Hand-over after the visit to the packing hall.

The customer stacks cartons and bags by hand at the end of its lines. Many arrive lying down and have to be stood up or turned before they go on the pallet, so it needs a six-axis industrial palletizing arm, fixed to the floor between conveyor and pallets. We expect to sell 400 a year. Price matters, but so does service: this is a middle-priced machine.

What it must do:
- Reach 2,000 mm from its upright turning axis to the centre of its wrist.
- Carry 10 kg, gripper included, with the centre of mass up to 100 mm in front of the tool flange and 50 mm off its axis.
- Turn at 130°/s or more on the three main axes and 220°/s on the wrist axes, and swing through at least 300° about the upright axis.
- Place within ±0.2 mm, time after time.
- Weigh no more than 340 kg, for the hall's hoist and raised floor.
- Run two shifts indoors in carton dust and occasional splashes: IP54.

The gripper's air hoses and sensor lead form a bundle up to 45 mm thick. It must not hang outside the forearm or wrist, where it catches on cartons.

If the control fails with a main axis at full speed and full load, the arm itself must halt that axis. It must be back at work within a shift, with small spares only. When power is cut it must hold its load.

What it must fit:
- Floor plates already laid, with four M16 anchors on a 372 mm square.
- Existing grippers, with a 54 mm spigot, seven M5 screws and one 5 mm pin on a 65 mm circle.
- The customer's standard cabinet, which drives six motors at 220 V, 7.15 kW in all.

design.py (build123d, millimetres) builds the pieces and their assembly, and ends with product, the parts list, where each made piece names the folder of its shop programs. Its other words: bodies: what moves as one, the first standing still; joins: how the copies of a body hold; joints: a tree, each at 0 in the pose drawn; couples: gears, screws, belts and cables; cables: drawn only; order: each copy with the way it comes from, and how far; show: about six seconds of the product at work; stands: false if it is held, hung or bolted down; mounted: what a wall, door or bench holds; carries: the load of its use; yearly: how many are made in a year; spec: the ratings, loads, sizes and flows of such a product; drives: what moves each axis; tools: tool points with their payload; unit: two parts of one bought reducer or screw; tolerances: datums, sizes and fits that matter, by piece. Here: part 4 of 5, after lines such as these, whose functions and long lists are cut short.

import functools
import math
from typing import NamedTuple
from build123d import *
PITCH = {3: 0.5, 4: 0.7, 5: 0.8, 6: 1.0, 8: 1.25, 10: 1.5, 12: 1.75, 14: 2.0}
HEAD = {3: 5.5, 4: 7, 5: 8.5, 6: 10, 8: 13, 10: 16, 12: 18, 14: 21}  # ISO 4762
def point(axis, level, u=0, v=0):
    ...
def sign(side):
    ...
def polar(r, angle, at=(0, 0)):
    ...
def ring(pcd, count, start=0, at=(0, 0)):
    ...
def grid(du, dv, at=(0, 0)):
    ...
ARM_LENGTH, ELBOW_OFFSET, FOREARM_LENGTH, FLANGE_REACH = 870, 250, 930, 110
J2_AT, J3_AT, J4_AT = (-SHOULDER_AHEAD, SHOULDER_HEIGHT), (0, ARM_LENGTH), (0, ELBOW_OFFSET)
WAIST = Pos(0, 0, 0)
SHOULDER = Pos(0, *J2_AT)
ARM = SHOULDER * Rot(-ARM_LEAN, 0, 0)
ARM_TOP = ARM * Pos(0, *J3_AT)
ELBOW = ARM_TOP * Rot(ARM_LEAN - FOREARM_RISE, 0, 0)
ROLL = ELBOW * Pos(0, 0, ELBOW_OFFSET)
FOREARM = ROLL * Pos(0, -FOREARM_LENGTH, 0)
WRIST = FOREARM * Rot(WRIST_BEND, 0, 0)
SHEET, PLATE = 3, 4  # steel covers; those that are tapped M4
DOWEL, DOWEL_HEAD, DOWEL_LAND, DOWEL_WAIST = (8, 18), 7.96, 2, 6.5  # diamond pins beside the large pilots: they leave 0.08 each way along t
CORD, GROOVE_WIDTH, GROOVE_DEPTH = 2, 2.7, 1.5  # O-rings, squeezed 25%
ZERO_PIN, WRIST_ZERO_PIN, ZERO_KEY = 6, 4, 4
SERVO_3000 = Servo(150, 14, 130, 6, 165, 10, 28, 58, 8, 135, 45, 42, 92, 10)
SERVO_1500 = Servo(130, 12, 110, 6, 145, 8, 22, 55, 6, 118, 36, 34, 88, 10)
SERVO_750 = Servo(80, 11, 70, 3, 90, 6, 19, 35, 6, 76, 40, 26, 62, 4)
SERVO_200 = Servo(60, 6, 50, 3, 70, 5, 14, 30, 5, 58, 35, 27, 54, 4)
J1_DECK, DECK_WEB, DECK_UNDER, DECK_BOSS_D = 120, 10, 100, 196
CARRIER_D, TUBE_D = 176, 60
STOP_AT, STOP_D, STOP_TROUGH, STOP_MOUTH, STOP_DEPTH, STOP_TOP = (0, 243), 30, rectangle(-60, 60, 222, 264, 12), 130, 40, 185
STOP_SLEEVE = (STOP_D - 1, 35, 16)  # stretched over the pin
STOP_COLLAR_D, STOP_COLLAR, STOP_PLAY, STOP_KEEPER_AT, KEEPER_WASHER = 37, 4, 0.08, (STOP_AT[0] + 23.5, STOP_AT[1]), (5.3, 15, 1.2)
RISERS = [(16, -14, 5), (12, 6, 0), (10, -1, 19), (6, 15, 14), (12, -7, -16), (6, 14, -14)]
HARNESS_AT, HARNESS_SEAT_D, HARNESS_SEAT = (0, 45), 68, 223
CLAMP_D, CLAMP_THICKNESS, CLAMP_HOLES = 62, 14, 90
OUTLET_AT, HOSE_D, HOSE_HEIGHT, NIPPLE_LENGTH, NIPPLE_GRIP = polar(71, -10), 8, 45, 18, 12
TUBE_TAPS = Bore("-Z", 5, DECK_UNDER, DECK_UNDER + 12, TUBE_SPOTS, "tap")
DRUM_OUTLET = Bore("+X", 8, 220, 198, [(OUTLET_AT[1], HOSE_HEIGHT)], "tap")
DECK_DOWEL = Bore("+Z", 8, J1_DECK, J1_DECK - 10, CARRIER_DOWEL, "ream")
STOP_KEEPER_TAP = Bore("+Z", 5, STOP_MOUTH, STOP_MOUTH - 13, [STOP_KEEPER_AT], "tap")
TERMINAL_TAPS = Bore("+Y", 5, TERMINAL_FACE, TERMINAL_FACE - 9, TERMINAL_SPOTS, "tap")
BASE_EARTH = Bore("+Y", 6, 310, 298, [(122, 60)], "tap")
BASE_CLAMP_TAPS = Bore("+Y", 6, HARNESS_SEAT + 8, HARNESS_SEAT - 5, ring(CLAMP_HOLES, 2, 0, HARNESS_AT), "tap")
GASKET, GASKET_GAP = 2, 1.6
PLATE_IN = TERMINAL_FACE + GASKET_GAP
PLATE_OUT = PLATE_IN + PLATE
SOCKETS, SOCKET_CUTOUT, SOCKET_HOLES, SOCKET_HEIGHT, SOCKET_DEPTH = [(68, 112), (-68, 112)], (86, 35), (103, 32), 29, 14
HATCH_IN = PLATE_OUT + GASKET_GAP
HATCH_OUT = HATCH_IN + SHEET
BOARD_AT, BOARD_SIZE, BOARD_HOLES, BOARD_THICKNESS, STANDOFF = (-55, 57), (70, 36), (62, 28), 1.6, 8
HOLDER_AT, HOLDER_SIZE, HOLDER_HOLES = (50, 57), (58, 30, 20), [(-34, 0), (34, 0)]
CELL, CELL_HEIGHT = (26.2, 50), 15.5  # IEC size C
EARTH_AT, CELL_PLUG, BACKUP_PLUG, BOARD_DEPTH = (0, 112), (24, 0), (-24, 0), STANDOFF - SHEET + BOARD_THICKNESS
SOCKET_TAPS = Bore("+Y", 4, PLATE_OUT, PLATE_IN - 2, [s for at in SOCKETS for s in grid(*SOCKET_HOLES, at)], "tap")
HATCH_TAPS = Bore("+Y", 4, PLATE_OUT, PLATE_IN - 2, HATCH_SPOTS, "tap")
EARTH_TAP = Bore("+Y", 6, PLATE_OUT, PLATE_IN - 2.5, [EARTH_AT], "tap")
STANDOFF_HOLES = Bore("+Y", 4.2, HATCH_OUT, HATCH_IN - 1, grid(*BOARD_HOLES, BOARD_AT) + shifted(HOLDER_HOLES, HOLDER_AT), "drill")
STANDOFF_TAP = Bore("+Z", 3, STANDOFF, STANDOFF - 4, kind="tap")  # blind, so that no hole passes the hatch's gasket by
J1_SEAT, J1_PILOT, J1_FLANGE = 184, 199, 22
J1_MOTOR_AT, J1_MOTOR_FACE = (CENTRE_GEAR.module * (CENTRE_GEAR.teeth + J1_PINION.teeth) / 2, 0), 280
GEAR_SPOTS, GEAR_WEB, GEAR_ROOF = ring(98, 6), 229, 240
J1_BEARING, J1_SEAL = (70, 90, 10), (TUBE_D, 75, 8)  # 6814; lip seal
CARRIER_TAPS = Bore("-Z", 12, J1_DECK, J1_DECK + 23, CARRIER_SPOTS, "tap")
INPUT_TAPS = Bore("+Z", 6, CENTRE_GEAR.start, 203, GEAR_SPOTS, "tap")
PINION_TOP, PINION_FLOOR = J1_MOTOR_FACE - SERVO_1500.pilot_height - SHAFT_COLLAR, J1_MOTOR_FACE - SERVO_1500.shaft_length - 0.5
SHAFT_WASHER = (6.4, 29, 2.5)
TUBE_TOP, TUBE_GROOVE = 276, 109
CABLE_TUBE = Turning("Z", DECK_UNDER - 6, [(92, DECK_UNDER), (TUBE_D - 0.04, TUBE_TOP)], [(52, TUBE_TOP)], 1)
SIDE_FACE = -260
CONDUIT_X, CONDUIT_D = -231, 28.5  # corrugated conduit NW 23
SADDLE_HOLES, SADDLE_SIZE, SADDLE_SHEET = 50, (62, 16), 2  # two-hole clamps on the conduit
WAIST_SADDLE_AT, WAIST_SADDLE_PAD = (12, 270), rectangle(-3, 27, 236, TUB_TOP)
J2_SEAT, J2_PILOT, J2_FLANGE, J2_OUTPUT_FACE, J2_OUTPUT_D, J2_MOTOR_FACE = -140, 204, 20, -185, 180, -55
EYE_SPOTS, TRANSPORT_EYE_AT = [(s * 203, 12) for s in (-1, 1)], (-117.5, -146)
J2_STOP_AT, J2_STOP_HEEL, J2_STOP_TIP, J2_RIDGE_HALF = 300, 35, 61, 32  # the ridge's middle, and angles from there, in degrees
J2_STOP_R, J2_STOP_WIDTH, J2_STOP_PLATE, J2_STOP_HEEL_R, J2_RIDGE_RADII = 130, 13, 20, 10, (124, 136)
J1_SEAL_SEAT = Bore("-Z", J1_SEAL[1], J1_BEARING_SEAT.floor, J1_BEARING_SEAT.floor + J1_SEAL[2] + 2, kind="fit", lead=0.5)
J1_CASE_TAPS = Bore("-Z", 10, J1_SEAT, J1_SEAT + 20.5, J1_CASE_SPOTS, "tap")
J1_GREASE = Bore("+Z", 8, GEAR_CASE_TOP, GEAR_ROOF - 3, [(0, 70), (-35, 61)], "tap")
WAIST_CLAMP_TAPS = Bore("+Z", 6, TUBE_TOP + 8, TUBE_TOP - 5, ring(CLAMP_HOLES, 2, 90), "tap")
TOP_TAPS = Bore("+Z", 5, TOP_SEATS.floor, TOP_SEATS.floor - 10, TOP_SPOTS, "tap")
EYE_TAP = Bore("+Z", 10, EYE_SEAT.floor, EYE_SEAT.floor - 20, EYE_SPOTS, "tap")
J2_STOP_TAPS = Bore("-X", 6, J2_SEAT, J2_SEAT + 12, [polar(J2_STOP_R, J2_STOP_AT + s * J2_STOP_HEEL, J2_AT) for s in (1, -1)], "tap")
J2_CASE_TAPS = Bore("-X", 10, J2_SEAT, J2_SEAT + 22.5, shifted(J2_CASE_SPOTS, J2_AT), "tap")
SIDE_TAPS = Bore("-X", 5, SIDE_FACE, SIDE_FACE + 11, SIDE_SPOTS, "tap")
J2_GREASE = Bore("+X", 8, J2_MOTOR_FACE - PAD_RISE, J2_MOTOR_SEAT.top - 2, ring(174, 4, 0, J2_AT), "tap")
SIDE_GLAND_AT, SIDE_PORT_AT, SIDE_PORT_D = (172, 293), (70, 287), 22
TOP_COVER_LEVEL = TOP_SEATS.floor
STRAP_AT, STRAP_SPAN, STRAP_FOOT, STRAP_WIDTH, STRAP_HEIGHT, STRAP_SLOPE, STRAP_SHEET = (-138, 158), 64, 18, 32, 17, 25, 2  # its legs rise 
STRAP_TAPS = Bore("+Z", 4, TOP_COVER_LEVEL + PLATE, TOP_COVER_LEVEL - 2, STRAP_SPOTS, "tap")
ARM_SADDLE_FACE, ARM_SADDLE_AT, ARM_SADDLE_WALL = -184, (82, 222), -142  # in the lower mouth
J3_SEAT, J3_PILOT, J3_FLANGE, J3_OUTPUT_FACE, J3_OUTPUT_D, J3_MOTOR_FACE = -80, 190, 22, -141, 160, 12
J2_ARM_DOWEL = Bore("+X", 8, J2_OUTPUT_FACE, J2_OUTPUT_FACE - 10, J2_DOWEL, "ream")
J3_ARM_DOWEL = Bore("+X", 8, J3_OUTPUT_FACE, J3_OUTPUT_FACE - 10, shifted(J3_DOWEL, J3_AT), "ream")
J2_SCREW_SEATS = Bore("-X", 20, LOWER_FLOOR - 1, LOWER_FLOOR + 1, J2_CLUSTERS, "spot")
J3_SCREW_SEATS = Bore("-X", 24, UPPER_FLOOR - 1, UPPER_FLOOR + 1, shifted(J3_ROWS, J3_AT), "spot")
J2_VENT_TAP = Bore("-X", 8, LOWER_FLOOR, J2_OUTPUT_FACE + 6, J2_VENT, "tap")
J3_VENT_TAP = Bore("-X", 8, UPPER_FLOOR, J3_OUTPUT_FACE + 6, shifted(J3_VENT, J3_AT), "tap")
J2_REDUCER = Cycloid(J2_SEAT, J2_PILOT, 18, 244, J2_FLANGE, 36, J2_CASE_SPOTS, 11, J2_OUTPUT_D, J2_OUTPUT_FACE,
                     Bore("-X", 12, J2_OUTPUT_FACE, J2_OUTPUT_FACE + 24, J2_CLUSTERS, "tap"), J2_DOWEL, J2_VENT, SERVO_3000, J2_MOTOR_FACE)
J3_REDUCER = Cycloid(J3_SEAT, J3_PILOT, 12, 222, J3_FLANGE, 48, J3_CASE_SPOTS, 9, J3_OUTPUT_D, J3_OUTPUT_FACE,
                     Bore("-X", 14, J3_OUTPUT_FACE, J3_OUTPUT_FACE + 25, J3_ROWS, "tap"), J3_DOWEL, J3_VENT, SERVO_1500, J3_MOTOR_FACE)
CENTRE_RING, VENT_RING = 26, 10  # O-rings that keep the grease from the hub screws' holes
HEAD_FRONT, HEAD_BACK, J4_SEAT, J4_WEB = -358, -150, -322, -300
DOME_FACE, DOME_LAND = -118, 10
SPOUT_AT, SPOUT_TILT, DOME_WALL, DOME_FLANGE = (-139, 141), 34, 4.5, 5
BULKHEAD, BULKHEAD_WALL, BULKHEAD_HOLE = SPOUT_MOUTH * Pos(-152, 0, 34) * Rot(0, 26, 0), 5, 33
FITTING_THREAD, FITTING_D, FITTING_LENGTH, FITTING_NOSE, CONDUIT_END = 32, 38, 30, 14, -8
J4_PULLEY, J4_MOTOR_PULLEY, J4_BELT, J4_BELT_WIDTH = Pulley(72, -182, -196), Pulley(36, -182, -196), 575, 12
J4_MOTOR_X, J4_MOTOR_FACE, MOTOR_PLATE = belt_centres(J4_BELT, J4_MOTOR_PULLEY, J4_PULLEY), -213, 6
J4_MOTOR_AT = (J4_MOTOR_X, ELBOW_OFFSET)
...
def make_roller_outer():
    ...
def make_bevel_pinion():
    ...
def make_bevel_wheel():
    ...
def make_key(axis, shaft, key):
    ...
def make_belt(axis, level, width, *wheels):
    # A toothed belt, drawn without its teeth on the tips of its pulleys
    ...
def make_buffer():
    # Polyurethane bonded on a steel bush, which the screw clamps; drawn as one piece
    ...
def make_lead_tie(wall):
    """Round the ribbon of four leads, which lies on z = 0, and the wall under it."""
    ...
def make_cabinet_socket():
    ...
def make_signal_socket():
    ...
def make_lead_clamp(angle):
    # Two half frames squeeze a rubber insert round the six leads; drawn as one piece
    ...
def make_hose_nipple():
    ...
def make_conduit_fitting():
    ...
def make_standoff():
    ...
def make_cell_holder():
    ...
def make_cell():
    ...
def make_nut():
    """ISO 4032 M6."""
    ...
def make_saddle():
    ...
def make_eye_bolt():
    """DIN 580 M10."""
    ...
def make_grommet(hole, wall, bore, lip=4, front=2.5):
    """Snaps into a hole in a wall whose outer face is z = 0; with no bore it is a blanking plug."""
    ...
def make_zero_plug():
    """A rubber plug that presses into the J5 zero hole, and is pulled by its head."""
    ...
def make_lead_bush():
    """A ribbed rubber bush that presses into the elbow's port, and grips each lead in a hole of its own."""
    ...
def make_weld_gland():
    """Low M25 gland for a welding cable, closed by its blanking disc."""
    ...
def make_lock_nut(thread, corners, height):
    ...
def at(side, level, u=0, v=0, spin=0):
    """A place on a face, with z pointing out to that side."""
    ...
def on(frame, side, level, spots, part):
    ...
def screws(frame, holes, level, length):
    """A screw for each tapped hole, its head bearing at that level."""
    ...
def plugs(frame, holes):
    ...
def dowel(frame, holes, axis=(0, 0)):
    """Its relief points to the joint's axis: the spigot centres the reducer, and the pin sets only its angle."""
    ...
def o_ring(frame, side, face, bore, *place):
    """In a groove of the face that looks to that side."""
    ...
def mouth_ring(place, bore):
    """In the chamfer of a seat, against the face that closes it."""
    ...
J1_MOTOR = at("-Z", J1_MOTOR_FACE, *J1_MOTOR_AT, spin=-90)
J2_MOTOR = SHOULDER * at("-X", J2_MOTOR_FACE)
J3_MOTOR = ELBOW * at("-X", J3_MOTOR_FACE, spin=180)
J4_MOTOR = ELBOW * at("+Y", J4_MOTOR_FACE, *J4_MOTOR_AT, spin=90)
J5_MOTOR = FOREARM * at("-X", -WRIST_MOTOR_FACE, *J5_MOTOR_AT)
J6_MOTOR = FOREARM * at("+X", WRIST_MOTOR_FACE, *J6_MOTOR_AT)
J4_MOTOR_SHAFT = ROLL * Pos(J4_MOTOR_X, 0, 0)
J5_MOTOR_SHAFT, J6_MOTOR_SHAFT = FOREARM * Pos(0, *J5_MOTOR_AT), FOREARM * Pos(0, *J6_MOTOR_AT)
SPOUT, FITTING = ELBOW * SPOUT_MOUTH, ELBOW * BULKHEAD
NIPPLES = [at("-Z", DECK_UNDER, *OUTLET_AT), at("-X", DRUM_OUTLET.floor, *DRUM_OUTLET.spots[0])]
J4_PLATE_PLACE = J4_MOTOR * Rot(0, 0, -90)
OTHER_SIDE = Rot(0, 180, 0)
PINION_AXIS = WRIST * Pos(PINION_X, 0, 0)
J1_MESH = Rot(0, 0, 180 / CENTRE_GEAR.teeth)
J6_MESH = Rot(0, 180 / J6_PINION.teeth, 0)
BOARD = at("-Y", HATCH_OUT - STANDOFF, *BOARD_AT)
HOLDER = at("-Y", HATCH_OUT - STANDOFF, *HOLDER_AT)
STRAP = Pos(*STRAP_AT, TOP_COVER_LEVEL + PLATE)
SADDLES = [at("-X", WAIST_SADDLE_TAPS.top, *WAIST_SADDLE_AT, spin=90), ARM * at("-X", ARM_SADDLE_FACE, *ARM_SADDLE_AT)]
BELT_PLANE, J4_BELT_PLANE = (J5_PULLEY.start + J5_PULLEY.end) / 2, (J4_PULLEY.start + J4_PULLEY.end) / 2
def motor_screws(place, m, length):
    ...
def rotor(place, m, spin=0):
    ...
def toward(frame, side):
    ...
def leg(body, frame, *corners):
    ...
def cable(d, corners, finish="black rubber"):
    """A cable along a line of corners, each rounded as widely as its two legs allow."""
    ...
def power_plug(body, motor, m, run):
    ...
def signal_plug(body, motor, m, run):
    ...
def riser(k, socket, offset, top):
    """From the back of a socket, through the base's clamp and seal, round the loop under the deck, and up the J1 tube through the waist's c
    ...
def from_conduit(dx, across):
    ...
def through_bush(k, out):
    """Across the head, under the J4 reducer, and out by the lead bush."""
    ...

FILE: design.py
def on_edge(k, r, start, hand, turns):
    """A flat lead lies on a drum round J4, leaves its lane at the angle start, and curves forward: its corners after so many degrees of that curve."""
    bend, half, corners = EDGE_BEND + LEAD_FAN * (LANES[k] - (COIL_FRONT + COIL_BACK) / 2), math.radians(turns.step / 2), []
    for turned in turns:
        rise, run = polar(bend / math.cos(half), turned)
        x, z = polar(r / math.cos(half * rise / r), start + hand * math.degrees(run / r))
        corners.append((x, LANES[k] - bend + rise, z))
    return corners


def round_liner(k):
    """Through the shield's notch to its tab, round the coil to the guard tube's end, in by its window, and forward between the two tubes."""
    hub, steps = (GUARD_D + FLAT_LEAD) / 2, round(12 * COIL_TURNS)
    radii = [COIL_R + (hub - COIL_R) * n / (steps - 1) for n in range(steps)] + [hub] * 3
    coil = [(x, LANES[k], z) for x, z in [polar(r / math.cos(math.radians(15)), 75 - 30 * n) for n, r in enumerate(radii)]]
    entry, ramp = on_edge(k, COIL_R, 90, 1, range(55, 0, -10)), on_edge(k, LEAD_CIRCLE, -110, -1, range(-5, 90, 10))
    x, _, z = ramp[-1]
    return (leg("elbow", ROLL, (-103 - 9 * k, -206 - 11 * k, 15 * k), (k - 78, -197 - 2 * k, 16 + 13 * k), *entry, coil[0])
            + leg("forearm", ROLL, *coil[1:], *ramp, (x, GUARD_TUBE.start - 10, z)))


# The conduit is held at the foot of the arm, and lies free in it from there: with 890 mm to the elbow's fitting it bends to R 93 at one end of J3's range and R 107 at the other,
# over 3 times its diameter and 10 times that of its thickest lead. The trunks are braided bundles of single leads, which lie loose in it and fill half its bore
CONDUIT_START = 28, WAIST_SADDLE_AT[1]
THROUGH_SADDLE = [(ARM_SADDLE_FACE - CONDUIT_D / 2, ARM_SADDLE_AT[0], ARM_SADDLE_AT[1] + run) for run in (-35, 35)]
CONDUIT = [*leg("waist", WAIST, (CONDUIT_X, *CONDUIT_START), (CONDUIT_X, -88, CONDUIT_START[1]), (-266, -168, 430)),
           *leg("arm", ARM, (-268, 6, 12), (-240, 58, 118), *THROUGH_SADDLE, (-195, 85, 346), (-171, 98, 499), (-155, 84, 655), (-198, 39, 799)),
           *leg("elbow", ARM, (-225, -52, 951)), *leg("elbow", FITTING, (0, 0, -2 * FITTING_LENGTH), (0, 0, CONDUIT_END))]


def into_conduit(rise):
    return leg("waist", WAIST, (CONDUIT_X, CONDUIT_START[0], CONDUIT_START[1] + rise))


def inside_plate(x, depth, z):
    return x, PLATE_IN - depth, z


def board_plug(place, *depths):
    return [(BOARD_AT[0] + place[0], HATCH_IN - depth, BOARD_AT[1] + place[1]) for depth in depths]


# Supply rails. The cabinet holds the six servo drives, the brake relays and the two-channel stop circuit, which cuts the drives and drops the brakes.
#   Motors   3 x 220 V from one drive each, by the cabinet socket: J1 and J3 1.5 kW, 7.5 A (22 A peak) on 1.5 mm2 and 40 A contacts (6);
#            J2 3 kW, 14 A (42 A peak) on 2.5 mm2 and doubled 40 A contacts (6); J4 750 W, 4.2 A (limited to 10 A) and J5, J6 200 W, 1.6 A (4.8 A peak) on 0.5 mm2 and 10 A contacts (9)
#   Brakes   24 V from the brake relays, 3.4 A in all, by the signal socket (12 of its 72 contacts) and the brake lead: a pair in each motor's power lead
#   Encoders 5 V, 0.15 A each, and RS-485, from each drive by the signal socket (36 contacts): the six signal leads
#   Backup   3.6 V, 0.3 mA, from the cell through the battery board's fuse, resistor and diode to the battery pair of the signal leads
#   Earth    cabinet socket to the plate's earth screw, from there to the base's, and a core in each power lead to its motor and link
# Each motor lead ends in a keyed plug. The four wrist leads part at plugs under the cable cover, so that the J4 belt can be changed, and are flat cables from there on;
# plugs, lugs and the slits in the rubber disc are not drawn
CABLES = [
    cable(RISERS[0][0], riser(0, 0, 26, 355) + leg("waist", WAIST, (-14, 104, 355), (-14, 104, 256), (-102, 149, 256), (CONDUIT_X - 3, 146, 260)) + into_conduit(-6)),  # power trunk, J3 to J6
    cable(RISERS[1][0], riser(1, 1, 26, 396) + leg("waist", WAIST, (-44, 101, 396), (-44, 101, 284), (-120, 142, 284), (CONDUIT_X, 130, 282)) + into_conduit(8)),  # signal trunk, J3 to J6
    cable(RISERS[2][0], riser(2, 0, -26, 374) + leg("waist", WAIST, (25, 135, 374)) + power_plug("waist", J1_MOTOR, SERVO_1500, 60)),
    cable(RISERS[3][0], riser(3, 1, 0, 447) + leg("waist", WAIST, (30, 100, 447)) + signal_plug("waist", J1_MOTOR, SERVO_1500, 46)),
    cable(RISERS[4][0], riser(4, 0, 0, 470) + power_plug("waist", J2_MOTOR, SERVO_3000, 66)),
    cable(RISERS[5][0], riser(5, 1, -26, 500) + signal_plug("waist", J2_MOTOR, SERVO_3000, 50)),
    cable(CONDUIT_D, CONDUIT, "#1e1e20 plastic"),  # both trunks, in their conduit
    cable(BUSH_LEADS[0][0], from_conduit(6, 3.5) + through_bush(0, 142) + leg("elbow", ELBOW, (108, -180, 132), (107, -114, 72)) + power_plug("elbow", J3_MOTOR, SERVO_1500, 36)),
    cable(BUSH_LEADS[1][0], from_conduit(-1, 1) + through_bush(1, 146) + leg("elbow", ELBOW, (118, -166, 146), (160, -76, 70)) + signal_plug("elbow", J3_MOTOR, SERVO_1500, 24)),
    cable(BUSH_LEADS[2][0], from_conduit(-1, -8.5) + through_bush(2, J4_MOTOR_X) + power_plug("elbow", J4_MOTOR, SERVO_750, 0)[1:]),
    cable(BUSH_LEADS[3][0], from_conduit(6, -5.5) + through_bush(3, 126) + signal_plug("elbow", J4_MOTOR, SERVO_750, 36)),
    cable(FLAT_LEAD, from_conduit(0, 8.5) + round_liner(0) + leg("forearm", FOREARM, (17, 538, 32), (15, 514, 46)) + power_plug("forearm", J6_MOTOR, SERVO_200, 18)),
    cable(FLAT_LEAD, from_conduit(-7, -4.5) + round_liner(1) + leg("forearm", FOREARM, (8, 536, 36), (-2, 532, 66)) + signal_plug("forearm", J6_MOTOR, SERVO_200, 16)),
    cable(FLAT_LEAD, from_conduit(-5.5, 6.5) + round_liner(2) + leg("forearm", FOREARM, (-3, 531, 39), (-6, 508, 52), (-46, 486, 72), (-51, 432, 77)) + power_plug("forearm", J5_MOTOR, SERVO_200, 24)),
    cable(FLAT_LEAD, from_conduit(-8.5, 1) + round_liner(3) + leg("forearm", FOREARM, (-12, 522, 41), (-16, 508, 47), (-41, 482, 54), (-48, 430, 53), (-10, 405, 59)) + signal_plug("forearm", J5_MOTOR, SERVO_200, 18)),
    cable(3, leg("base", WAIST, *[(x, HATCH_IN - depth, HOLDER_AT[1]) for x, depth in ((HOLDER_AT[0] - HOLDER_SIZE[0] / 2, 16), (4, 16), (-12, 34))],
                 *board_plug(CELL_PLUG, 34, BOARD_DEPTH)), "red rubber"),  # cell to board
    cable(3, leg("base", WAIST, *board_plug(BACKUP_PLUG, BOARD_DEPTH, 50), *[inside_plate(*c) for c in ((-110, 76, 24), (-150, 64, 50), (-144, 32, 96))],
                 *[inside_plate(SOCKETS[1][0] - 35, depth, SOCKETS[1][1]) for depth in (32, SOCKET_DEPTH - PLATE)]), "red rubber"),  # board to the encoders, with a loop for the hatch
    cable(6, leg("base", WAIST, *[inside_plate(x, depth, 101) for x, depth in ((-30, SOCKET_DEPTH - PLATE), (-30, 36), (30, 36), (30, SOCKET_DEPTH - PLATE))])),  # brake pairs, to the power leads
    cable(4, leg("base", WAIST, *[inside_plate(SOCKETS[0][0] - 38, depth, SOCKETS[0][1]) for depth in (SOCKET_DEPTH - PLATE, 26)],
                 *[inside_plate(EARTH_AT[0], depth, EARTH_AT[1]) for depth in (26, 12 - PLATE)]), "green rubber"),  # earth, socket to plate
    cable(4, leg("base", WAIST, inside_plate(EARTH_AT[0], 2.6, EARTH_AT[1] + 5), *[inside_plate(*c) for c in ((0, 6, 140), (30, 40, 144), (142, 40, 144), (146, 60, 60))],
                 (BASE_EARTH.spots[0][0] + HEAD[6] / 2, BASE_EARTH.top + 3, BASE_EARTH.spots[0][1])), "green rubber"),  # earth, plate to base
    cable(HOSE_D, [*leg("base", NIPPLES[0], (0, 0, NIPPLE_LENGTH - NIPPLE_GRIP), (0, 0, DECK_UNDER - HOSE_HEIGHT)),
                   *leg("base", NIPPLES[1], (0, 0, 3 * NIPPLE_LENGTH), (0, 0, NIPPLE_LENGTH - NIPPLE_GRIP))], "white plastic"),  # hose for the spent grease of J1
]


if __name__ == "__main__":
    assembly = Compound(children=[
        WAIST * make_base(),  # Base-1
        WAIST * make_terminal_gasket(),  # Terminal gasket-1
        WAIST * make_terminal_plate(),  # Terminal plate-1
        *screws(WAIST, TERMINAL_TAPS, PLATE_OUT, 12),  # Terminal screw
        at("+Y", PLATE_OUT, *SOCKETS[0]) * make_cabinet_socket(),  # Cabinet socket-1
        at("+Y", PLATE_OUT, *SOCKETS[1]) * make_signal_socket(),  # Signal socket-1
        *screws(WAIST, SOCKET_TAPS, PLATE_OUT + 4, 8),  # Socket screw
        *screws(WAIST, EARTH_TAP, PLATE_OUT, 12),  # Earth screw
        *screws(WAIST, BASE_EARTH, BASE_EARTH.top, 10),  # Base earth screw
        at("-Y", PLATE_IN, *EARTH_AT) * make_nut(),  # Earth nut-1
        WAIST * make_harness_seal(),  # Harness seal-1
        at("-Y", BASE_CLAMP_TAPS.top + CLAMP_THICKNESS, *HARNESS_AT, spin=180) * make_lead_clamp(0),  # Base clamp-1
        at("+Z", WAIST_CLAMP_TAPS.top) * make_lead_clamp(90),  # Waist clamp-1
        *[s for taps in (BASE_CLAMP_TAPS, WAIST_CLAMP_TAPS) for s in screws(WAIST, taps, taps.top + CLAMP_THICKNESS, 25)],  # Clamp screw
        *[place * make_hose_nipple() for place in NIPPLES],  # Hose nipple
        *plugs(WAIST, DRUM_OUTLET),  # Outlet plug
        WAIST * make_hatch_gasket(),  # Hatch gasket-1
        WAIST * make_battery_hatch(),  # Battery hatch-1
        *screws(WAIST, HATCH_TAPS, HATCH_OUT, 10),  # Hatch screw
        *on(WAIST, "-Y", HATCH_OUT, STANDOFF_HOLES.spots, make_standoff()),  # Standoff
        BOARD * make_battery_board(),  # Battery board-1
        *on(BOARD, "+Z", BOARD_THICKNESS, grid(*BOARD_HOLES), make_screw(3, 5)),  # Board screw
        HOLDER * make_cell_holder(),  # Cell holder-1
        HOLDER * at("+X", 0, 0, CELL_HEIGHT) * make_cell(),  # Cell-1
        *on(HOLDER, "+Z", 3, HOLDER_HOLES, make_screw(3, 6)),  # Holder screw
        Pos(*STOP_AT) * make_stop_pin(),  # Stop pin-1
        at("-Z", STOP_TOP - 1, *STOP_AT) * make_ring(*STOP_SLEEVE, 1),  # Stop sleeve-1
        at("+Z", STOP_MOUTH, *STOP_KEEPER_AT) * make_ring(*KEEPER_WASHER),  # Keeper washer-1
        *screws(WAIST, STOP_KEEPER_TAP, STOP_MOUTH + KEEPER_WASHER[2], 12),  # Keeper screw
        WAIST * make_cable_tube(),  # Cable tube-1
        at("+Z", TUBE_GROOVE + GROOVE_WIDTH / 2) * make_o_ring(TUBE_D - 2 * GROOVE_DEPTH),  # Tube O-ring-1
        *screws(WAIST, TUBE_TAPS, CABLE_TUBE.start, 16),  # Tube screw
        dowel(WAIST, DECK_DOWEL),  # Dowel-1
        WAIST * make_j1_carrier(),  # J1 reducer carrier-1
        o_ring(WAIST, "-Z", J1_DECK, 100),  # J1 carrier O-ring-1
        o_ring(WAIST, "-Z", J1_DECK, VENT_RING, *OUTLET_AT),  # Outlet O-ring-1
        *screws(WAIST, CARRIER_TAPS, DECK_UNDER, 40),  # J1 carrier screw
        WAIST * make_j1_case(),  # J1 reducer case-1
        o_ring(WAIST, "+Z", J1_SEAT, J1_PILOT + 6),  # Case O-ring-1
        *screws(WAIST, J1_CASE_TAPS, J1_SEAT - J1_FLANGE, 40),  # J1 case screw
        J1_MESH * make_j1_input(),  # J1 reducer input-1
        J1_MESH * make_centre_gear(),  # Centre gear-1
        *screws(J1_MESH, INPUT_TAPS, GEAR_WEB, 25),  # Centre gear screw
        at("+Z", GEAR_ROOF) * make_bearing(J1_BEARING, "inner"),  # Centre bearing inner-1
        at("+Z", GEAR_ROOF) * make_bearing(J1_BEARING, "outer"),  # Centre bearing outer-1
        at("-Z", J1_SEAL_SEAT.floor) * make_ring(*J1_SEAL, 0.5),  # Tube seal-1
        WAIST * make_waist(),  # Waist-1
        *plugs(WAIST, J1_GREASE),  # Grease plug
        *plugs(WAIST, J2_GREASE),  # Grease plug
        J1_MOTOR * make_stator(SERVO_1500),  # Servo 1500 stator-1
        J1_MOTOR * make_brake(SERVO_1500),  # Servo 1500 brake-1
        J1_MOTOR * make_encoder(SERVO_1500),  # Servo 1500 encoder-1
        rotor(J1_MOTOR, SERVO_1500, 90),  # Servo 1500 rotor-1
        mouth_ring(J1_MOTOR, SERVO_1500.pilot),  # Motor O-ring-1
        *motor_screws(J1_MOTOR, SERVO_1500, 25),  # Motor screw
        Pos(*J1_MOTOR_AT) * make_j1_pinion(),  # J1 pinion-1
        at("-Z", PINION_FLOOR, *J1_MOTOR_AT) * make_ring(*SHAFT_WASHER),  # Pinion washer-1
        at("-Z", PINION_FLOOR - SHAFT_WASHER[2], *J1_MOTOR_AT) * make_screw(6, 16),  # Pinion screw-1
        WAIST * make_side_plate(),  # Side plate-1
        *screws(WAIST, SIDE_TAPS, SIDE_FACE - SHEET, 12),  # Side plate screw
        at("-X", SIDE_FACE - SHEET, *SIDE_GLAND_AT) * make_weld_gland(),  # Weld gland-1
        at("+X", SIDE_FACE, *SIDE_GLAND_AT) * make_lock_nut(25, 34, 5),  # Gland nut-1
        at("-X", SIDE_FACE - SHEET, *SIDE_PORT_AT) * make_grommet(SIDE_PORT_D, SHEET, 0),  # Hose plug-1
        WAIST * make_top_cover(),  # Top cover-1
        *screws(WAIST, TOP_TAPS, TOP_COVER_LEVEL + PLATE, 10),  # Top cover screw
        STRAP * make_hose_strap(),  # Hose strap-1
        *screws(WAIST, STRAP_TAPS, STRAP_TAPS.top + STRAP_SHEET, 6),  # Strap screw
        *[at("+Z", EYE_TAP.top, x, y, spin=math.copysign(50, -x)) * make_eye_bolt() for x, y in EYE_SPOTS],  # Eye bolt
        SHOULDER * make_cycloid_case(J2_REDUCER),  # J2 reducer case-1
        o_ring(SHOULDER, "+X", J2_SEAT, J2_PILOT + 1),  # Case O-ring-2
        *screws(WAIST, J2_CASE_TAPS, J2_SEAT - J2_FLANGE, 40),  # J2 case screw
        *[SHOULDER * Rot(J2_STOP_AT, 0, 0) * Pos(J2_SEAT - J2_STOP_PLATE / 2, 0, 0) * Rot(0, over, 0) * make_j2_stop() for over in (0, 180)],  # J2 stop
        *screws(WAIST, J2_STOP_TAPS, J2_SEAT - J2_STOP_PLATE, 30),  # J2 stop screw
        SHOULDER * make_cycloid_input(J2_REDUCER),  # J2 reducer input-1
        SHOULDER * at("-X", input_gear(J2_REDUCER).start) * make_screw(6, 60),  # Input screw-1
        J2_MOTOR * make_stator(SERVO_3000),  # Servo 3000 stator-1
        J2_MOTOR * make_brake(SERVO_3000),  # Servo 3000 brake-1
        J2_MOTOR * make_encoder(SERVO_3000),  # Servo 3000 encoder-1
        rotor(J2_MOTOR, SERVO_3000),  # Servo 3000 rotor-1
        mouth_ring(J2_MOTOR, SERVO_3000.pilot),  # J2 motor O-ring-1
        *motor_screws(J2_MOTOR, SERVO_3000, 30),  # J2 motor screw
        ARM * make_cycloid_output(J2_REDUCER),  # J2 reducer output-1
        o_ring(ARM, "-X", J2_OUTPUT_FACE, J2_OUTPUT_D - 10),  # J2 output O-ring-1
        *[o_ring(frame, "-X", r.output_face, CENTRE_RING) for frame, r in ((ARM, J2_REDUCER), (ARM_TOP, J3_REDUCER))],  # Centre O-ring

        *[o_ring(frame, "-X", r.output_face, VENT_RING, *r.vent[0]) for frame, r in ((ARM, J2_REDUCER), (ARM_TOP, J3_REDUCER))],  # Vent O-ring
        *[place * make_saddle() for place in SADDLES],  # Conduit saddle
        *[s for place in SADDLES for s in on(place, "+Z", SADDLE_SHEET, ring(SADDLE_HOLES, 2), make_screw(5, 10))],  # Saddle screw
        ARM * make_lower_arm(),  # Lower arm-1
        dowel(ARM, J2_ARM_DOWEL),  # Dowel-2
        dowel(ARM, J3_ARM_DOWEL, J3_AT),  # Dowel-3
        *screws(ARM, J2_REDUCER.taps, J2_SCREW_SEATS.floor, 40),  # J2 hub screw
        *screws(ARM_TOP, J3_REDUCER.taps, J3_SCREW_SEATS.floor, 40),  # J3 hub screw
        *plugs(ARM, J2_VENT_TAP),  # Grease plug
        *plugs(ARM, J3_VENT_TAP),  # Grease plug
        ARM_TOP * make_cycloid_output(J3_REDUCER),  # J3 reducer output-1
        o_ring(ARM_TOP, "-X", J3_OUTPUT_FACE, J3_OUTPUT_D - 10),  # J3 output O-ring-1
        ELBOW * make_cycloid_case(J3_REDUCER),  # J3 reducer case-1
        o_ring(ELBOW, "+X", J3_SEAT, J3_PILOT + 1),  # J3 case O-ring-1
        *screws(ELBOW, J3_CASE_TAPS, J3_SEAT - J3_FLANGE, 40),  # J3 case screw
        ELBOW * make_cycloid_input(J3_REDUCER),  # J3 reducer input-1
        ELBOW * at("-X", input_gear(J3_REDUCER).start) * make_screw(6, 60),  # Input screw-2
        J3_MOTOR * make_stator(SERVO_1500),  # Servo 1500 stator-2
        J3_MOTOR * make_brake(SERVO_1500),  # Servo 1500 brake-2
        J3_MOTOR * make_encoder(SERVO_1500),  # Servo 1500 encoder-2
        rotor(J3_MOTOR, SERVO_1500, 180),  # Servo 1500 rotor-2
        mouth_ring(J3_MOTOR, SERVO_1500.pilot),  # Motor O-ring-2
        *motor_screws(J3_MOTOR, SERVO_1500, 25),  # Motor screw
        ELBOW * make_elbow(),  # Elbow-1
        *plugs(ELBOW, J3_GREASE),  # Grease plug
        *on(ELBOW, "-X", J3_SEAT, BUFFER_SPOTS, make_buffer()),  # Buffer
        *screws(ELBOW, BUFFER_TAPS, J3_SEAT - BUFFER_SEAT, 40),  # Buffer screw
        ELBOW * at("+X", LEAD_PORT_FACE, *LEAD_PORT_AT) * make_lead_bush(),  # Lead bush-1
        ELBOW * make_cable_cover(),  # Cable cover-1
        FITTING * at("-Z", 0) * make_conduit_seal(),  # Conduit seal-1
        FITTING * make_conduit_fitting(),  # Conduit fitting-1
        FITTING * at("+Z", BULKHEAD_WALL, spin=30) * make_lock_nut(FITTING_THREAD, 44, 6),  # Fitting nut-1
        *screws(ELBOW, DOME_TAPS, DOME_FACE - DOME_FLANGE, 12),  # Cable cover screw
        ROLL * make_j4_case(),  # J4 reducer case-1
        *screws(ELBOW, J4_CASE_TAPS, J4_CASE.start, 30),  # J4 case screw
        ROLL * make_j4_input(),  # J4 reducer input-1
        ROLL * make_j4_pulley(),  # J4 pulley-1
        ROLL * at("+Y", J4_PULLEY.start) * make_belt_guide(),  # Belt guide-1
        *screws(ROLL, J4_INPUT_TAPS, J4_PULLEY.start + BELT_GUIDE[2], 50),  # J4 pulley screw
        J4_MOTOR * make_stator(SERVO_750),  # Servo 750 stator-1
        J4_MOTOR * make_brake(SERVO_750),  # Servo 750 brake-1
        J4_MOTOR * make_encoder(SERVO_750),  # Servo 750 encoder-1
        rotor(J4_MOTOR, SERVO_750, -90),  # Servo 750 rotor-1
        *motor_screws(J4_MOTOR, SERVO_750, 16),  # J4 motor screw
        J4_PLATE_PLACE * make_j4_motor_plate(),  # J4 motor plate-1
        o_ring(J4_PLATE_PLACE, "+Z", MOTOR_PLATE, J4_PLATE_RING),  # J4 plate O-ring-1
        *screws(ELBOW, J4_PLATE_TAPS, J4_MOTOR_FACE, 16),  # J4 plate screw
        J4_MOTOR_SHAFT * make_j4_motor_pulley(),  # J4 motor pulley-1
        J4_MOTOR_SHAFT * at("-Z", -SERVO_750.shaft / 2 - 6, *J4_PULLEY_SET.spots[0]) * make_set_screw(4, 6),  # Set screw-1
        ELBOW * make_belt("Y", J4_BELT_PLANE, J4_BELT_WIDTH, (J4_AT, J4_PULLEY), (J4_MOTOR_AT, J4_MOTOR_PULLEY)),  # J4 belt-1
        ELBOW * make_belt_shield(),  # Belt shield-1
        *screws(ELBOW, SHIELD_TAPS, SHIELD_FACE + SHIELD_SHEET, 8),  # Shield screw
        ELBOW * make_belt_cover(),  # Belt cover-1
        *screws(ELBOW, BELT_COVER_TAPS, HEAD_BACK + COVER_SEAT, 16),  # Belt cover screw
        ELBOW * at("+Y", LINER_SEAL_SEAT.floor, *J4_AT) * make_ring(*LINER_SEAL, 0.5),  # Liner seal-1
        ROLL * make_j4_output(),  # J4 reducer output-1
        ROLL * make_guard_tube(),  # Guard tube-1
        *screws(ROLL, GUARD_TAPS, GUARD_TUBE.start, 10),  # Guard screw
        ROLL * Rot(0, 90, 0) * Pos(0, 0, GUARD_D / 2) * make_lead_tie((GUARD_D - GUARD_BORE) / 2 + 0.05),  # Hub tie-1
        ROLL * Pos(0, 0, TAB_R) * OTHER_SIDE * make_lead_tie(SHIELD_SHEET),  # Shield tie-1
        FOREARM * make_forearm(),  # Forearm-1
        dowel(FOREARM, FOREARM_DOWEL),  # Dowel-4
        ROLL * make_liner(),  # Liner-1
        FOREARM * at("-Z", -LINER_BORE / 2 - 16.2, *LINER_TAP.spots[0]) * make_set_screw(5, 16),  # Liner screw-1
        FOREARM * at("+X", J5_MOUNT_FACE, *J5_ZERO[0]) * make_zero_plug(),  # Zero plug-1
        *on(FOREARM, "-Y", FOREARM_SEATS.floor, J4_OUTPUT_SPOTS, make_ring(*FOREARM_WASHER)),  # Forearm washer
        *screws(ROLL, J4_OUTPUT_TAPS, FOREARM_SEATS.floor - FOREARM_WASHER[2] - FOREARM_LENGTH, 30),  # Forearm screw
        *on(FOREARM, "-Y", BRIDGE_FRONT, ACCESS_SPOTS, make_grommet(ACCESS_D, BEAM_WALL, 0, 2, 1.5)),  # Access plug
        *[p for h in FOREARM_FIXTURE for p in on(FOREARM, h.side, h.top, h.spots, make_grommet(h.d, BEAM_WALL, 0, 2, 1.5))],  # Core plug
        FOREARM * make_right_cover(),  # Right cover-1
        FOREARM * make_left_cover(),  # Left cover-1
        *[s for taps in COVER_TAPS for s in screws(FOREARM, taps, taps.top + sign(taps.side) * COVER_SEAT, 16)],  # Cover screw
        *[m * make_stator(SERVO_200) for m in (J5_MOTOR, J6_MOTOR)],  # Servo 200 stator
        *[m * make_brake(SERVO_200) for m in (J5_MOTOR, J6_MOTOR)],  # Servo 200 brake
        *[m * make_encoder(SERVO_200) for m in (J5_MOTOR, J6_MOTOR)],  # Servo 200 encoder
        rotor(J5_MOTOR, SERVO_200),  # Servo 200 rotor-1
        rotor(J6_MOTOR, SERVO_200),  # Servo 200 rotor-2
        *[s for m in (J5_MOTOR, J6_MOTOR) for s in motor_screws(m, SERVO_200, 12)],  # Small motor screw
        *[m * make_wrist_motor_plate() for m in (J5_MOTOR, J6_MOTOR)],  # Wrist motor plate
        *[s for taps in PLATE_TAPS for s in screws(FOREARM, taps, taps.top + sign(taps.side) * MOTOR_PLATE, 16)],  # Wrist plate screw
        *[shaft * make_wrist_motor_pulley() for shaft in (J5_MOTOR_SHAFT * OTHER_SIDE, J6_MOTOR_SHAFT)],  # Wrist motor pulley
        *[shaft * at("-Z", -SERVO_200.shaft / 2 - 6, *WRIST_PULLEY_SET.spots[0]) * make_set_screw(4, 6) for shaft in (J5_MOTOR_SHAFT * OTHER_SIDE, J6_MOTOR_SHAFT)],  # Set screw
        FOREARM * make_belt("X", -BELT_PLANE, BELT_WIDTH, ((0, 0), J5_PULLEY), (J5_MOTOR_AT, WRIST_MOTOR_PULLEY)),  # J5 belt-1
        FOREARM * make_belt("X", BELT_PLANE, BELT_WIDTH, ((0, 0), J6_PULLEY), (J6_MOTOR_AT, WRIST_MOTOR_PULLEY)),  # J6 belt-1
        FOREARM * make_j5_mount(),  # J5 mount-1
        *screws(FOREARM, J5_MOUNT_TAPS, J5_MOUNT.start, 12),  # J5 mount screw
        FOREARM * make_j5_fixed(),  # J5 reducer case-1
        *screws(FOREARM, J5_FIXED_TAPS, J5_MOUNT.start, 16),  # J5 case screw
        FOREARM * make_j5_input(),  # J5 reducer input-1
        FOREARM * Rot(0, 0, 180) * make_j5_pulley(),  # J5 pulley-1
        FOREARM * at("+Z", SHAFT_FLAT + 6, -J5_PULLEY_SET.spots[0][0]) * make_set_screw(4, 6),  # Set screw-4
        WRIST * make_j5_output(),  # J5 reducer output-1
        *screws(WRIST, J5_OUTPUT_TAPS, J5_OUTPUT.start, 25),  # J5 output screw
        WRIST * make_wrist_housing(),  # Wrist housing-1
        *[p for port in WRIST_GREASE for p in plugs(WRIST, port)],  # Wrist grease plug
        WRIST * at("+Y", CAP_SEAT.floor, PINION_X) * make_ring(0, *END_CAP, 0.5),  # End cap-1
        WRIST * at("+X", SUPPORT_AT) * make_bearing(SUPPORT_BEARING, "inner"),  # Support bearing inner-1
        FOREARM * at("+X", SUPPORT_AT) * make_bearing(SUPPORT_BEARING, "outer"),  # Support bearing outer-1
        WRIST * make_trunnion(),  # Trunnion-1
        WRIST * at("+X", TRUNNION_GROOVE + GROOVE_WIDTH / 2) * make_o_ring(TRUNNION_SEAT.d - 2 * GROOVE_DEPTH),  # Trunnion O-ring-1
        WRIST * make_bearing_retainer(),  # Bearing retainer-1
        WRIST * at("-X", RETAINER.inside[0][1]) * make_ring(*CROSS_SEAL, 0.3),  # Cross seal-1
        *screws(WRIST, TRUNNION_TAPS, RETAINER_HOLES.top, 25),  # Trunnion screw
        *[WRIST * at("+X", x) * make_bearing(CROSS_BEARING, "inner") for x in CROSS_BEARINGS],  # Cross bearing inner
        *[WRIST * at("+X", x) * make_bearing(CROSS_BEARING, "outer") for x in CROSS_BEARINGS],  # Cross bearing outer
        *[WRIST * at(side, x) * make_ring(*CROSS_SHIM) for side, x in zip(("+X", "-X"), CROSS_STACK)],  # Cross shim
        *[place * make_ring(*SHAFT_SHIM) for place in (WRIST * at("-X", J6_PULLEY_BLANK.start), PINION_AXIS * at("+Y", ECCENTRIC_TOP))],  # Shaft shim
        WRIST * make_cross_shaft(),  # Cross shaft-1
        WRIST * make_key("Y", KEYED_D, CROSS_KEY),  # Pulley key-1
        WRIST * make_j6_pulley(),  # J6 pulley-1
        WRIST * at("+X", J6_PULLEY_BLANK.inside[0][1]) * make_ring(4.3, 16, 1.5),  # Pulley washer-1
        WRIST * at("+X", J6_PULLEY_BLANK.inside[0][1] + 1.5) * make_screw(4, 10),  # Pulley screw-1
        WRIST * make_bevel_pinion(),  # Bevel pinion-1
        WRIST * at("+Z", -BEVEL_HUBS[0] / 2, *CROSS_PIN.spots[0]) * make_ring(0, CROSS_PIN.d, BEVEL_HUBS[0], 0.3),  # Bevel pin-1
        PINION_AXIS * Pos(0, 0, -THROW) * make_eccentric_bush(),  # Eccentric bush-1
        *on(WRIST, "-Z", ECCENTRIC_FLAT.floor - THROW - 20, ECCENTRIC_TAPS.spots, make_set_screw(5, 20)),  # Eccentric screw
        PINION_AXIS * J6_MESH * make_pinion_shaft(),  # Pinion shaft-1
        *[PINION_AXIS * at("+Y", y) * make_bearing(SMALL_BEARING, "inner") for y in PINION_BEARINGS],  # Small bearing inner
        *[PINION_AXIS * at("+Y", y) * make_bearing(SMALL_BEARING, "outer") for y in PINION_BEARINGS],  # Small bearing outer
        PINION_AXIS * make_pinion_spacer(),  # Pinion spacer-1
        PINION_AXIS * J6_MESH * make_key("X", KEYED_D, PINION_KEY),  # Bevel key-1
        PINION_AXIS * J6_MESH * make_bevel_wheel(),  # Bevel wheel-1
        PINION_AXIS * at("+Y", BEVEL_WASHER_SEAT) * make_ring(3.2, 13, 1),  # Bevel washer-1
        PINION_AXIS * at("+Y", BEVEL_WASHER_SEAT + 1) * make_screw(3, 8),  # Bevel screw-1
        WRIST * at("-Y", SLEEVE_SEAL_SEAT.floor) * make_ring(*SLEEVE_SEAL, 0.5),  # Sleeve seal-1
        WRIST * make_roller_outer(),  # J6 bearing outer-1
        *screws(WRIST, ROLLER_TAPS, ROLLER_SCREW_SEAT, 20),  # J6 bearing screw
        WRIST * make_seal_plate(),  # Seal plate-1
        mouth_ring(WRIST * at("+Y", WRIST_FACE), ROLLER_RING[1]),  # Wrist O-ring-1
        WRIST * at("-Y", SEAL_PLATE.inside[1][1]) * make_ring(*FLANGE_SEAL, 0.5),  # Flange seal-1
        *screws(WRIST, CORNER_TAPS, CORNER_SEATS.floor, 12),  # Seal plate screw
        WRIST * make_roller_inner(),  # J6 bearing inner-1
        WRIST * make_ring_gear(),  # Ring gear-1
        WRIST * make_tool_flange(),  # Tool flange-1
        *screws(WRIST, ROLLER_THREADS._replace(side="+Y"), RING_GEAR_SEATS.floor, 16),  # Ring gear screw
        *screws(WRIST, ROLLER_THREADS, FLANGE_SEATS.floor, 25),  # Flange screw
    ])


# ================================================================ product
BLUE, DARK, BLACK, STEEL = "#2b6cb8 paint", "#48484a paint", "#303032 paint", "blackened steel"
UP, DOWN, LEFT, RIGHT, AHEAD, BEHIND = "+Z", "-Z", "+X", "-X", "-Y", "+Y"  # as the robot sees them


def made(name, material, finish, **more):
    return {name: {"folder": name.lower().replace(" ", "_"), "material": material, "finish": finish, **more}}


def threads(*holes):
    return [{"male": False, "d": h.d, "pitch": PITCH[h.d], "from": point(h.side, h.top, *s), "to": point(h.side, h.floor, *s)} for h in holes for s in h.spots]


def bought(name, title, material, finish, grams=None, *holes):
    return {name: {"bought": title, "material": material, "finish": finish, **({"grams": grams} if grams else {}), **({"threads": threads(*holes)} if holes else {})}}


def servo(watts, m, title, *grams):
    title = f"AC servo motor 220 V {watts} W, {title}, with shaft seal, 24 V spring-applied brake and 17-bit multi-turn absolute encoder"
    return {**bought(f"Servo {watts} stator", title, "aluminium", BLACK, grams[0]), **bought(f"Servo {watts} brake", title, "steel", BLACK, grams[1]),
            **bought(f"Servo {watts} encoder", title, "aluminium", BLACK, grams[2]), **bought(f"Servo {watts} rotor", title, "steel", "steel", grams[3], *[shaft_tap(m)] * (m.frame > 100))}


def reducer(joint, title, finish, **parts):
    return {k: v for part, (grams, *holes) in parts.items() for k, v in bought(f"{joint} reducer {part}", title, "steel", finish, grams, *holes).items()}


def rings(name, title, inner, outer, *inner_holes):
    return {**bought(f"{name} inner", title, "bearing steel", "steel", inner, *inner_holes), **bought(f"{name} outer", title, "bearing steel", "steel", outer)}


def copies(name, last=1, first=1):
    return [f"{name}-{k}" for k in range(first, last + 1)]


def all_of(*names):
    return [c for name in names for c in copies(name, COUNT.get(name, 1))]


def motor(watts, k=1):
    return [f"Servo {watts} {part}-{k}" for part in ("stator", "brake", "encoder")]


def put(what, side=None, travel=0, frame=WAIST):
    """A step: a copy, a group, several copies, or all copies of a piece."""
    names = what if isinstance(what, list) else [what] if what[0] == "@" or what.rpartition("-")[2].isdigit() else all_of(what)
    return {"put": names, **({"from": toward(frame, side), "travel": travel} if side else {})}


def group(name, *steps):
    return {"group": name, "steps": list(steps)}


def hinge(name, parent, child, frame, side, travel=None):
    return {"name": name, "type": "hinge", "on": parent, "moves": child, "at": frame.position, "axis": toward(frame, side), **({"range": travel} if travel else {})}


def drive(joint, watts, k, rated, peak, speed, **more):
    return {"joint": joint, "by": [f"Servo {watts} stator-{k}", f"Servo {watts} rotor-{k}"], "rated": rated, "peak": peak, "speed": speed, "brake": True, **more}


def wrist_motor_steps(k, side):
    """J5 or J6: the motor takes its plate and pulley on the bench, and goes into the bridge from its side."""
    back = RIGHT if side == LEFT else LEFT
    return [group(f"wrist motor {k}", put([*motor(200, k), f"Servo 200 rotor-{k}"]), put(f"Wrist motor plate-{k}", side, 40, FOREARM),
                  put(copies("Small motor screw", 4 * k, 4 * k - 3), back, 130, FOREARM), put(f"Wrist motor pulley-{k}", side, 30, FOREARM), put(f"Set screw-{k + 1}", UP if k == 1 else DOWN, 15, FOREARM)),
            put(f"@wrist motor {k}", side, 150, FOREARM), put(copies("Wrist plate screw", 4 * k, 4 * k - 3), side, 40, FOREARM)]


# Cap screws, grade 12.9: thread, length, count. Those in shafts, gears and pulleys, and all set screws, go in with thread locker;
# the grease plugs and the screws through the terminal plate go in with thread sealant, and the cast covers, the bearing retainer and the J4 motor close on a film of flange sealant
SCREWS = {"Terminal screw": (5, 12, 8), "Socket screw": (4, 8, 8), "Earth screw": (6, 12, 1), "Base earth screw": (6, 10, 1), "Hatch screw": (4, 10, 6),
          "Saddle screw": (5, 10, 4), "Board screw": (3, 5, 4), "Holder screw": (3, 6, 2), "Clamp screw": (6, 25, 4),
          "Tube screw": (5, 16, 4), "J1 carrier screw": (12, 40, 9), "J1 case screw": (10, 40, 12), "Centre gear screw": (6, 25, 6), "Motor screw": (8, 25, 8), "Pinion screw": (6, 16, 1),
          "Side plate screw": (5, 12, 6), "Top cover screw": (5, 10, 5), "Strap screw": (4, 6, 2), "J2 case screw": (10, 40, 12), "J2 stop screw": (6, 30, 2), "Input screw": (6, 60, 2), "J2 motor screw": (10, 30, 4),
          "J2 hub screw": (12, 40, 12), "J3 hub screw": (14, 40, 6), "J3 case screw": (8, 40, 16), "Cable cover screw": (4, 12, 5), "J4 case screw": (5, 30, 12), "J4 pulley screw": (4, 50, 6),
          "Small motor screw": (5, 12, 8), "J4 motor screw": (6, 16, 4), "J4 plate screw": (6, 16, 4), "Belt cover screw": (4, 16, 7), "Guard screw": (3, 10, 4), "Forearm screw": (8, 30, 8), "Cover screw": (4, 16, 24),
          "Wrist plate screw": (5, 16, 8), "J5 mount screw": (3, 12, 8), "J5 case screw": (3, 16, 8), "J5 output screw": (4, 25, 8), "Trunnion screw": (4, 25, 4), "Pulley screw": (4, 10, 1),
          "Bevel screw": (3, 8, 1), "J6 bearing screw": (5, 20, 8), "Seal plate screw": (4, 12, 4), "Ring gear screw": (5, 16, 8), "Flange screw": (5, 25, 8), "Shield screw": (4, 8, 4),
          "Keeper screw": (5, 12, 1), "Buffer screw": (12, 40, 2)}
COUNT = {**{name: s[2] for name, s in SCREWS.items()}, "Standoff": 6, "Access plug": 2, "Core plug": 6, "Wrist motor plate": 2, "Centre O-ring": 2, "Vent O-ring": 2, "Wrist grease plug": 3,
         "Eye bolt": 2, "J2 stop": 2, "Buffer": 2, "Forearm washer": 8, "Eccentric screw": 2, "Cross shim": 2,
         **{f"{name} bearing {half}": 2 for name in ("Small", "Cross") for half in ("inner", "outer")}}

O_RINGS = {"Tube O-ring": TUBE_D - 2 * GROOVE_DEPTH, "J1 carrier O-ring": 100, "Case O-ring": J2_PILOT + 1, "Motor O-ring": SERVO_1500.pilot, "J2 motor O-ring": SERVO_3000.pilot,
           "J2 output O-ring": J2_OUTPUT_D - 10, "J3 output O-ring": J3_OUTPUT_D - 10, "J3 case O-ring": J3_PILOT + 1, "Centre O-ring": CENTRE_RING, "Vent O-ring": VENT_RING,
           "Wrist O-ring": ROLLER_RING[1], "Outlet O-ring": VENT_RING, "J4 plate O-ring": J4_PLATE_RING, "Trunnion O-ring": TRUNNION_SEAT.d - 2 * GROOVE_DEPTH}
IRON, CAST_ALUMINIUM, ALUMINIUM, MILD, GEAR_STEEL = "ductile iron", "aluminium A356", "aluminium 6061-T6", "mild steel S235", "case-hardening steel 16MnCr5"

PIECES = [
    *[made(name, IRON, BLUE) for name in ("Base", "Waist", "Lower arm")],
    *[made(name, CAST_ALUMINIUM, BLUE) for name in ("Elbow", "Forearm", "Wrist housing", "Cable cover", "Belt cover", "Left cover", "Right cover")],
    *[made(name, MILD, DARK) for name in ("Side plate", "Top cover", "Hose strap")],
    *[made(name, MILD, "zinc steel") for name in ("Terminal plate", "Battery hatch", "J4 motor plate", "Wrist motor plate", "Belt guide", "Belt shield", "J2 stop")],
    made("Stop pin", "structural steel S355", STEEL),
    *[made(name, GEAR_STEEL, "steel") for name in ("Centre gear", "J1 pinion", "Pinion shaft")],
    *[made(name, "steel C45", "steel") for name in ("Cross shaft", "Pinion spacer", "Eccentric bush")], *[made(name, "steel C45", STEEL) for name in ("Cable tube", "Trunnion", "Bearing retainer", "J5 mount")],
    *[made(name, ALUMINIUM, "aluminium") for name in ("Guard tube", "J4 pulley", "J4 motor pulley", "Wrist motor pulley", "J5 pulley", "J6 pulley", "Seal plate")],
    *[made(name, "alloy steel 42CrMo4", "steel") for name in ("Ring gear", "Tool flange")], made("Liner", "acetal (POM)", "black plastic"), made("Battery board", "FR4", "green"),
    *[made(name, "rubber NBR", "black rubber") for name in ("Terminal gasket", "Hatch gasket", "Harness seal", "Conduit seal")],
    servo(3000, SERVO_3000, "14.3 N m, 2000/3000 rpm", 8300, 2400, 400, 2900), servo(1500, SERVO_1500, "7.2 N m, 2000/3000 rpm", 5000, 1500, 300, 1700),
    servo(750, SERVO_750, "2.39 N m, 3000/6000 rpm", 1750, 700, 130, 620), servo(200, SERVO_200, "0.64 N m, 3000/6000 rpm", 680, 450, 110, 260),
    reducer("J1", "hollow cycloidal reducer size 120C, ratio 36.75, 1176 N m, 3920 N m of tilt, with main bearings and lip seal", "steel", carrier=(13200, CARRIER_TAPS), case=(6200,), input=(1600, INPUT_TAPS)),
    reducer("J2", "cycloidal reducer size 160, short type, ratio 121, 1568 N m, with main bearings and lip seal", "steel", case=(5800,), output=(15700, J2_REDUCER.taps), input=(550,)),
    reducer("J3", "cycloidal reducer size 80E, ratio 121, 784 N m, with main bearings and lip seal", "steel", case=(4200,), output=(8450, J3_REDUCER.taps), input=(450,)),
    reducer("J4", f"large-bore hollow strain wave reducer size 40, bore {J4_BORE}, ratio 50, with crossed-roller bearing and seals", "steel", case=(2100,), output=(2000, J4_OUTPUT_TAPS, GUARD_TAPS), input=(1100, J4_INPUT_TAPS)),
    reducer("J5", "strain wave reducer size 17, ratio 80, with input shaft, crossed-roller bearing and seals", "steel", case=(290, J5_FIXED_TAPS), output=(250,), input=(120,)),
    rings("Centre bearing", "ball bearing 6814, 70 x 90 x 10", 45, 90), rings("Support bearing", "ball bearing 6810-2RS, 50 x 65 x 7", 17, 35),
    rings("J6 bearing", "crossed-roller bearing RU85, 55 x 120 x 15", 400, 600, ROLLER_THREADS),
    {f"{name} bearing {half}": {"bought": f"BEARING {number}"} for name, number in (("Small", 6900), ("Cross", 6901)) for half in ("inner", "outer")},
    bought("Bevel pinion", f"hardened bevel gear of a lapped pair, module 1, {BEVEL_TEETH[0]} teeth, bore {BEVEL_BORE} H7, with pin hole", "steel", STEEL, 18),
    bought("Bevel wheel", f"hardened bevel gear of a lapped pair, module 1, {BEVEL_TEETH[1]} teeth, bore {KEYED_D} H7, with keyway", "steel", STEEL, 32),
    *[bought(f"{j} belt", f"timing belt HTD {length}-5M-{width}", "rubber CR", "black rubber") for j, length, width in (("J4", J4_BELT, J4_BELT_WIDTH), ("J5", J5_BELT, BELT_WIDTH), ("J6", J6_BELT, BELT_WIDTH))],
    *[bought(name, "lip seal {} x {} x {}".format(*size), "rubber NBR", "black rubber") for name, size in (("Tube seal", J1_SEAL), ("Sleeve seal", SLEEVE_SEAL), ("Flange seal", FLANGE_SEAL),
                                                                                                             ("Cross seal", CROSS_SEAL), ("Liner seal", LINER_SEAL))],
    bought("End cap", "sealing end cap {} x {}".format(*END_CAP), "rubber NBR", "black rubber"),
    bought("Buffer", f"polyurethane buffer sleeve {BUFFER_D} x {BUFFER_HEIGHT}, 55 Shore D, on a steel bush for M12", "TPU", BLUE.replace("paint", "plastic"), 35),
    *[bought(name, f"cable tie {TIE_WIDTH} x 200", "PA6", "black plastic") for name in ("Hub tie", "Shield tie")],
    bought("Stop sleeve", "polyurethane sleeve {} x {} x {}".format(*STOP_SLEEVE), "TPU", "black plastic"),
    *[bought(name, "split strain-relief clamp with rubber insert for six leads", "PA6", "black plastic", 55) for name in ("Base clamp", "Waist clamp")],
    bought("Cabinet socket", "heavy-duty modular bulkhead connector size 16B with gasket and coding pins, 12 contacts of 40 A, 12 of 10 A and earth, 250 V, IP65", "aluminium", "grey paint", 260),
    bought("Signal socket", "heavy-duty bulkhead connector size 16B with gasket and coding pins, 72 contacts of 10 A and earth, IP65", "aluminium", "grey paint", 240),
    bought("Standoff", f"blind self-clinching standoff BSO-M3-{STANDOFF}", "steel", "zinc steel", None, STANDOFF_TAP),
    bought("Cell holder", "holder for one C cell, with lead and plug", "PP", "black plastic", 12),
    bought("Cell", "lithium thionyl chloride primary cell ER26500 (C), 3.6 V 8.5 Ah", "steel", "purple plastic", 53),
    bought("Conduit saddle", f"two-hole saddle clamp for conduit {CONDUIT_D}", "steel", "zinc steel"),
    bought("Hose plug", f"blanking grommet {SIDE_PORT_D}", "rubber EPDM", "black rubber"), bought("Access plug", f"blanking grommet {ACCESS_D}", "rubber EPDM", "black rubber"),
    bought("Core plug", f"blanking grommet {FOREARM_FIXTURE[0].d}", "rubber EPDM", BLUE.replace("paint", "plastic")),
    bought("Zero plug", f"blanking plug {WRIST_ZERO_PIN}", "rubber EPDM", "black rubber"), bought("Lead bush", f"cable bush {LEAD_PORT.d} for four leads", "rubber EPDM", "black rubber"),
    {"Eye bolt": {"bought": "eye bolt DIN 580 M10", "material": "steel", "finish": BLUE, "grams": 110, "threads": [{"male": True, "d": 10, "pitch": 1.5, "from": [0, 0, 0], "to": [0, 0, -17]}]},
     "Weld gland": {"bought": "cable gland M25 x 1.5", "material": "PA6", "finish": "black plastic", "threads": [{"male": True, "d": 25, "pitch": 1.5, "from": [0, 0, 0], "to": [0, 0, -SHEET - 8]}]},
     "Gland nut": {"bought": "lock nut M25 x 1.5", "material": "PA6", "finish": "black plastic", "threads": [{"male": False, "d": 25, "pitch": 1.5, "from": [0, 0, 0], "to": [0, 0, 5]}]},
     "Conduit fitting": {"bought": f"locking fitting M{FITTING_THREAD} x 1.5 for corrugated conduit {CONDUIT_D}, IP66", "material": "PA6", "finish": "black plastic",
                         "threads": [{"male": True, "d": FITTING_THREAD, "pitch": 1.5, "from": [0, 0, -GASKET_GAP], "to": [0, 0, FITTING_NOSE]}]},
     "Fitting nut": {"bought": f"lock nut M{FITTING_THREAD} x 1.5", "material": "PA6", "finish": "black plastic", "threads": [{"male": False, "d": FITTING_THREAD, "pitch": 1.5, "from": [0, 0, 0], "to": [0, 0, 6]}]},
     "Hose nipple": {"bought": f"push-in fitting M8 for hose {HOSE_D}", "material": "brass", "finish": "nickel", "threads": [{"male": True, "d": 8, "pitch": 1.25, "from": [0, 0, 0], "to": [0, 0, -8]}]}},
    *[bought(name, title, "steel", "steel") for name, title in (("Pinion washer", "shaft end washer 6.4 x 29 x 2.5"), ("Pulley washer", "shaft end washer 4.3 x 16 x 1.5"),
                                                                 ("Bevel washer", "shaft end washer 3.2 x 13 x 1"), ("Pulley key", "parallel key DIN 6885 A 3 x 3 x 10"), ("Bevel key", "parallel key DIN 6885 A 3 x 3 x 12"),
                                                                 ("Cross shim", "shim pack {} x {} x {}".format(*CROSS_SHIM)), ("Shaft shim", "shim pack {} x {} x {}".format(*SHAFT_SHIM)),
                                                                 ("Forearm washer", "small washer ISO 7092, {} x {} x {}".format(*FOREARM_WASHER)), ("Bevel pin", "coiled spring pin ISO 8748, 3 x 16"),
                                                                 ("Keeper washer", "large washer ISO 7093, {} x {} x {}".format(*KEEPER_WASHER)), ("Dowel", "diamond locating pin {} x {}, hardened, to press in".format(*DOWEL)))],
    {name: {"bought": f"ISO4762 M{d}x{length}", "finish": STEEL} for name, (d, length, _) in SCREWS.items()},
    {name: {"bought": f"ORING {bore:g}x{CORD}"} for name, bore in O_RINGS.items()},
    {name: {"bought": title} for name, title in (("Grease plug", "ISO4026 M8x8"), ("Wrist grease plug", "ISO4026 M6x8"), ("Outlet plug", "ISO4026 M8x8"),
                                                 ("Set screw", "ISO4026 M4x6"), ("Liner screw", "ISO4026 M5x16"), ("Eccentric screw", "ISO4026 M5x20"), ("Earth nut", "ISO4032 M6"))},
]

BODIES = {
    "base": ["Base-1"],
    "waist": [*all_of("Waist", "J1 reducer case", "J1 case screw", "Centre bearing outer", "Tube seal", "Side plate", "Side plate screw", "Weld gland", "Gland nut", "Hose plug", "Top cover",
                      "Top cover screw", "Hose strap", "Strap screw", "Eye bolt", "J2 reducer case", "J2 case screw", "J2 stop", "J2 stop screw", "J2 motor O-ring", "J2 motor screw", "Waist clamp"),
              *motor(1500), *motor(3000), *copies("Case O-ring", 2), *copies("Grease plug", 6), *copies("Motor screw", 4), "Motor O-ring-1", "Conduit saddle-1", *copies("Saddle screw", 2),
              *copies("Clamp screw", 4, 3)],
    "J1 centre gear": all_of("J1 reducer input", "Centre gear", "Centre gear screw", "Centre bearing inner"),
    "J1 rotor": ["Servo 1500 rotor-1", "J1 pinion-1", "Pinion washer-1", "Pinion screw-1"],
    "J2 rotor": ["Servo 3000 rotor-1", "J2 reducer input-1", "Input screw-1"],
    "arm": [*all_of("Lower arm", "J2 reducer output", "J2 output O-ring", "J2 hub screw", "J3 reducer output", "J3 output O-ring", "J3 hub screw", "Centre O-ring", "Vent O-ring"),
            *copies("Dowel", 3, 2), *copies("Grease plug", 8, 7), "Conduit saddle-2", *copies("Saddle screw", 4, 3)],
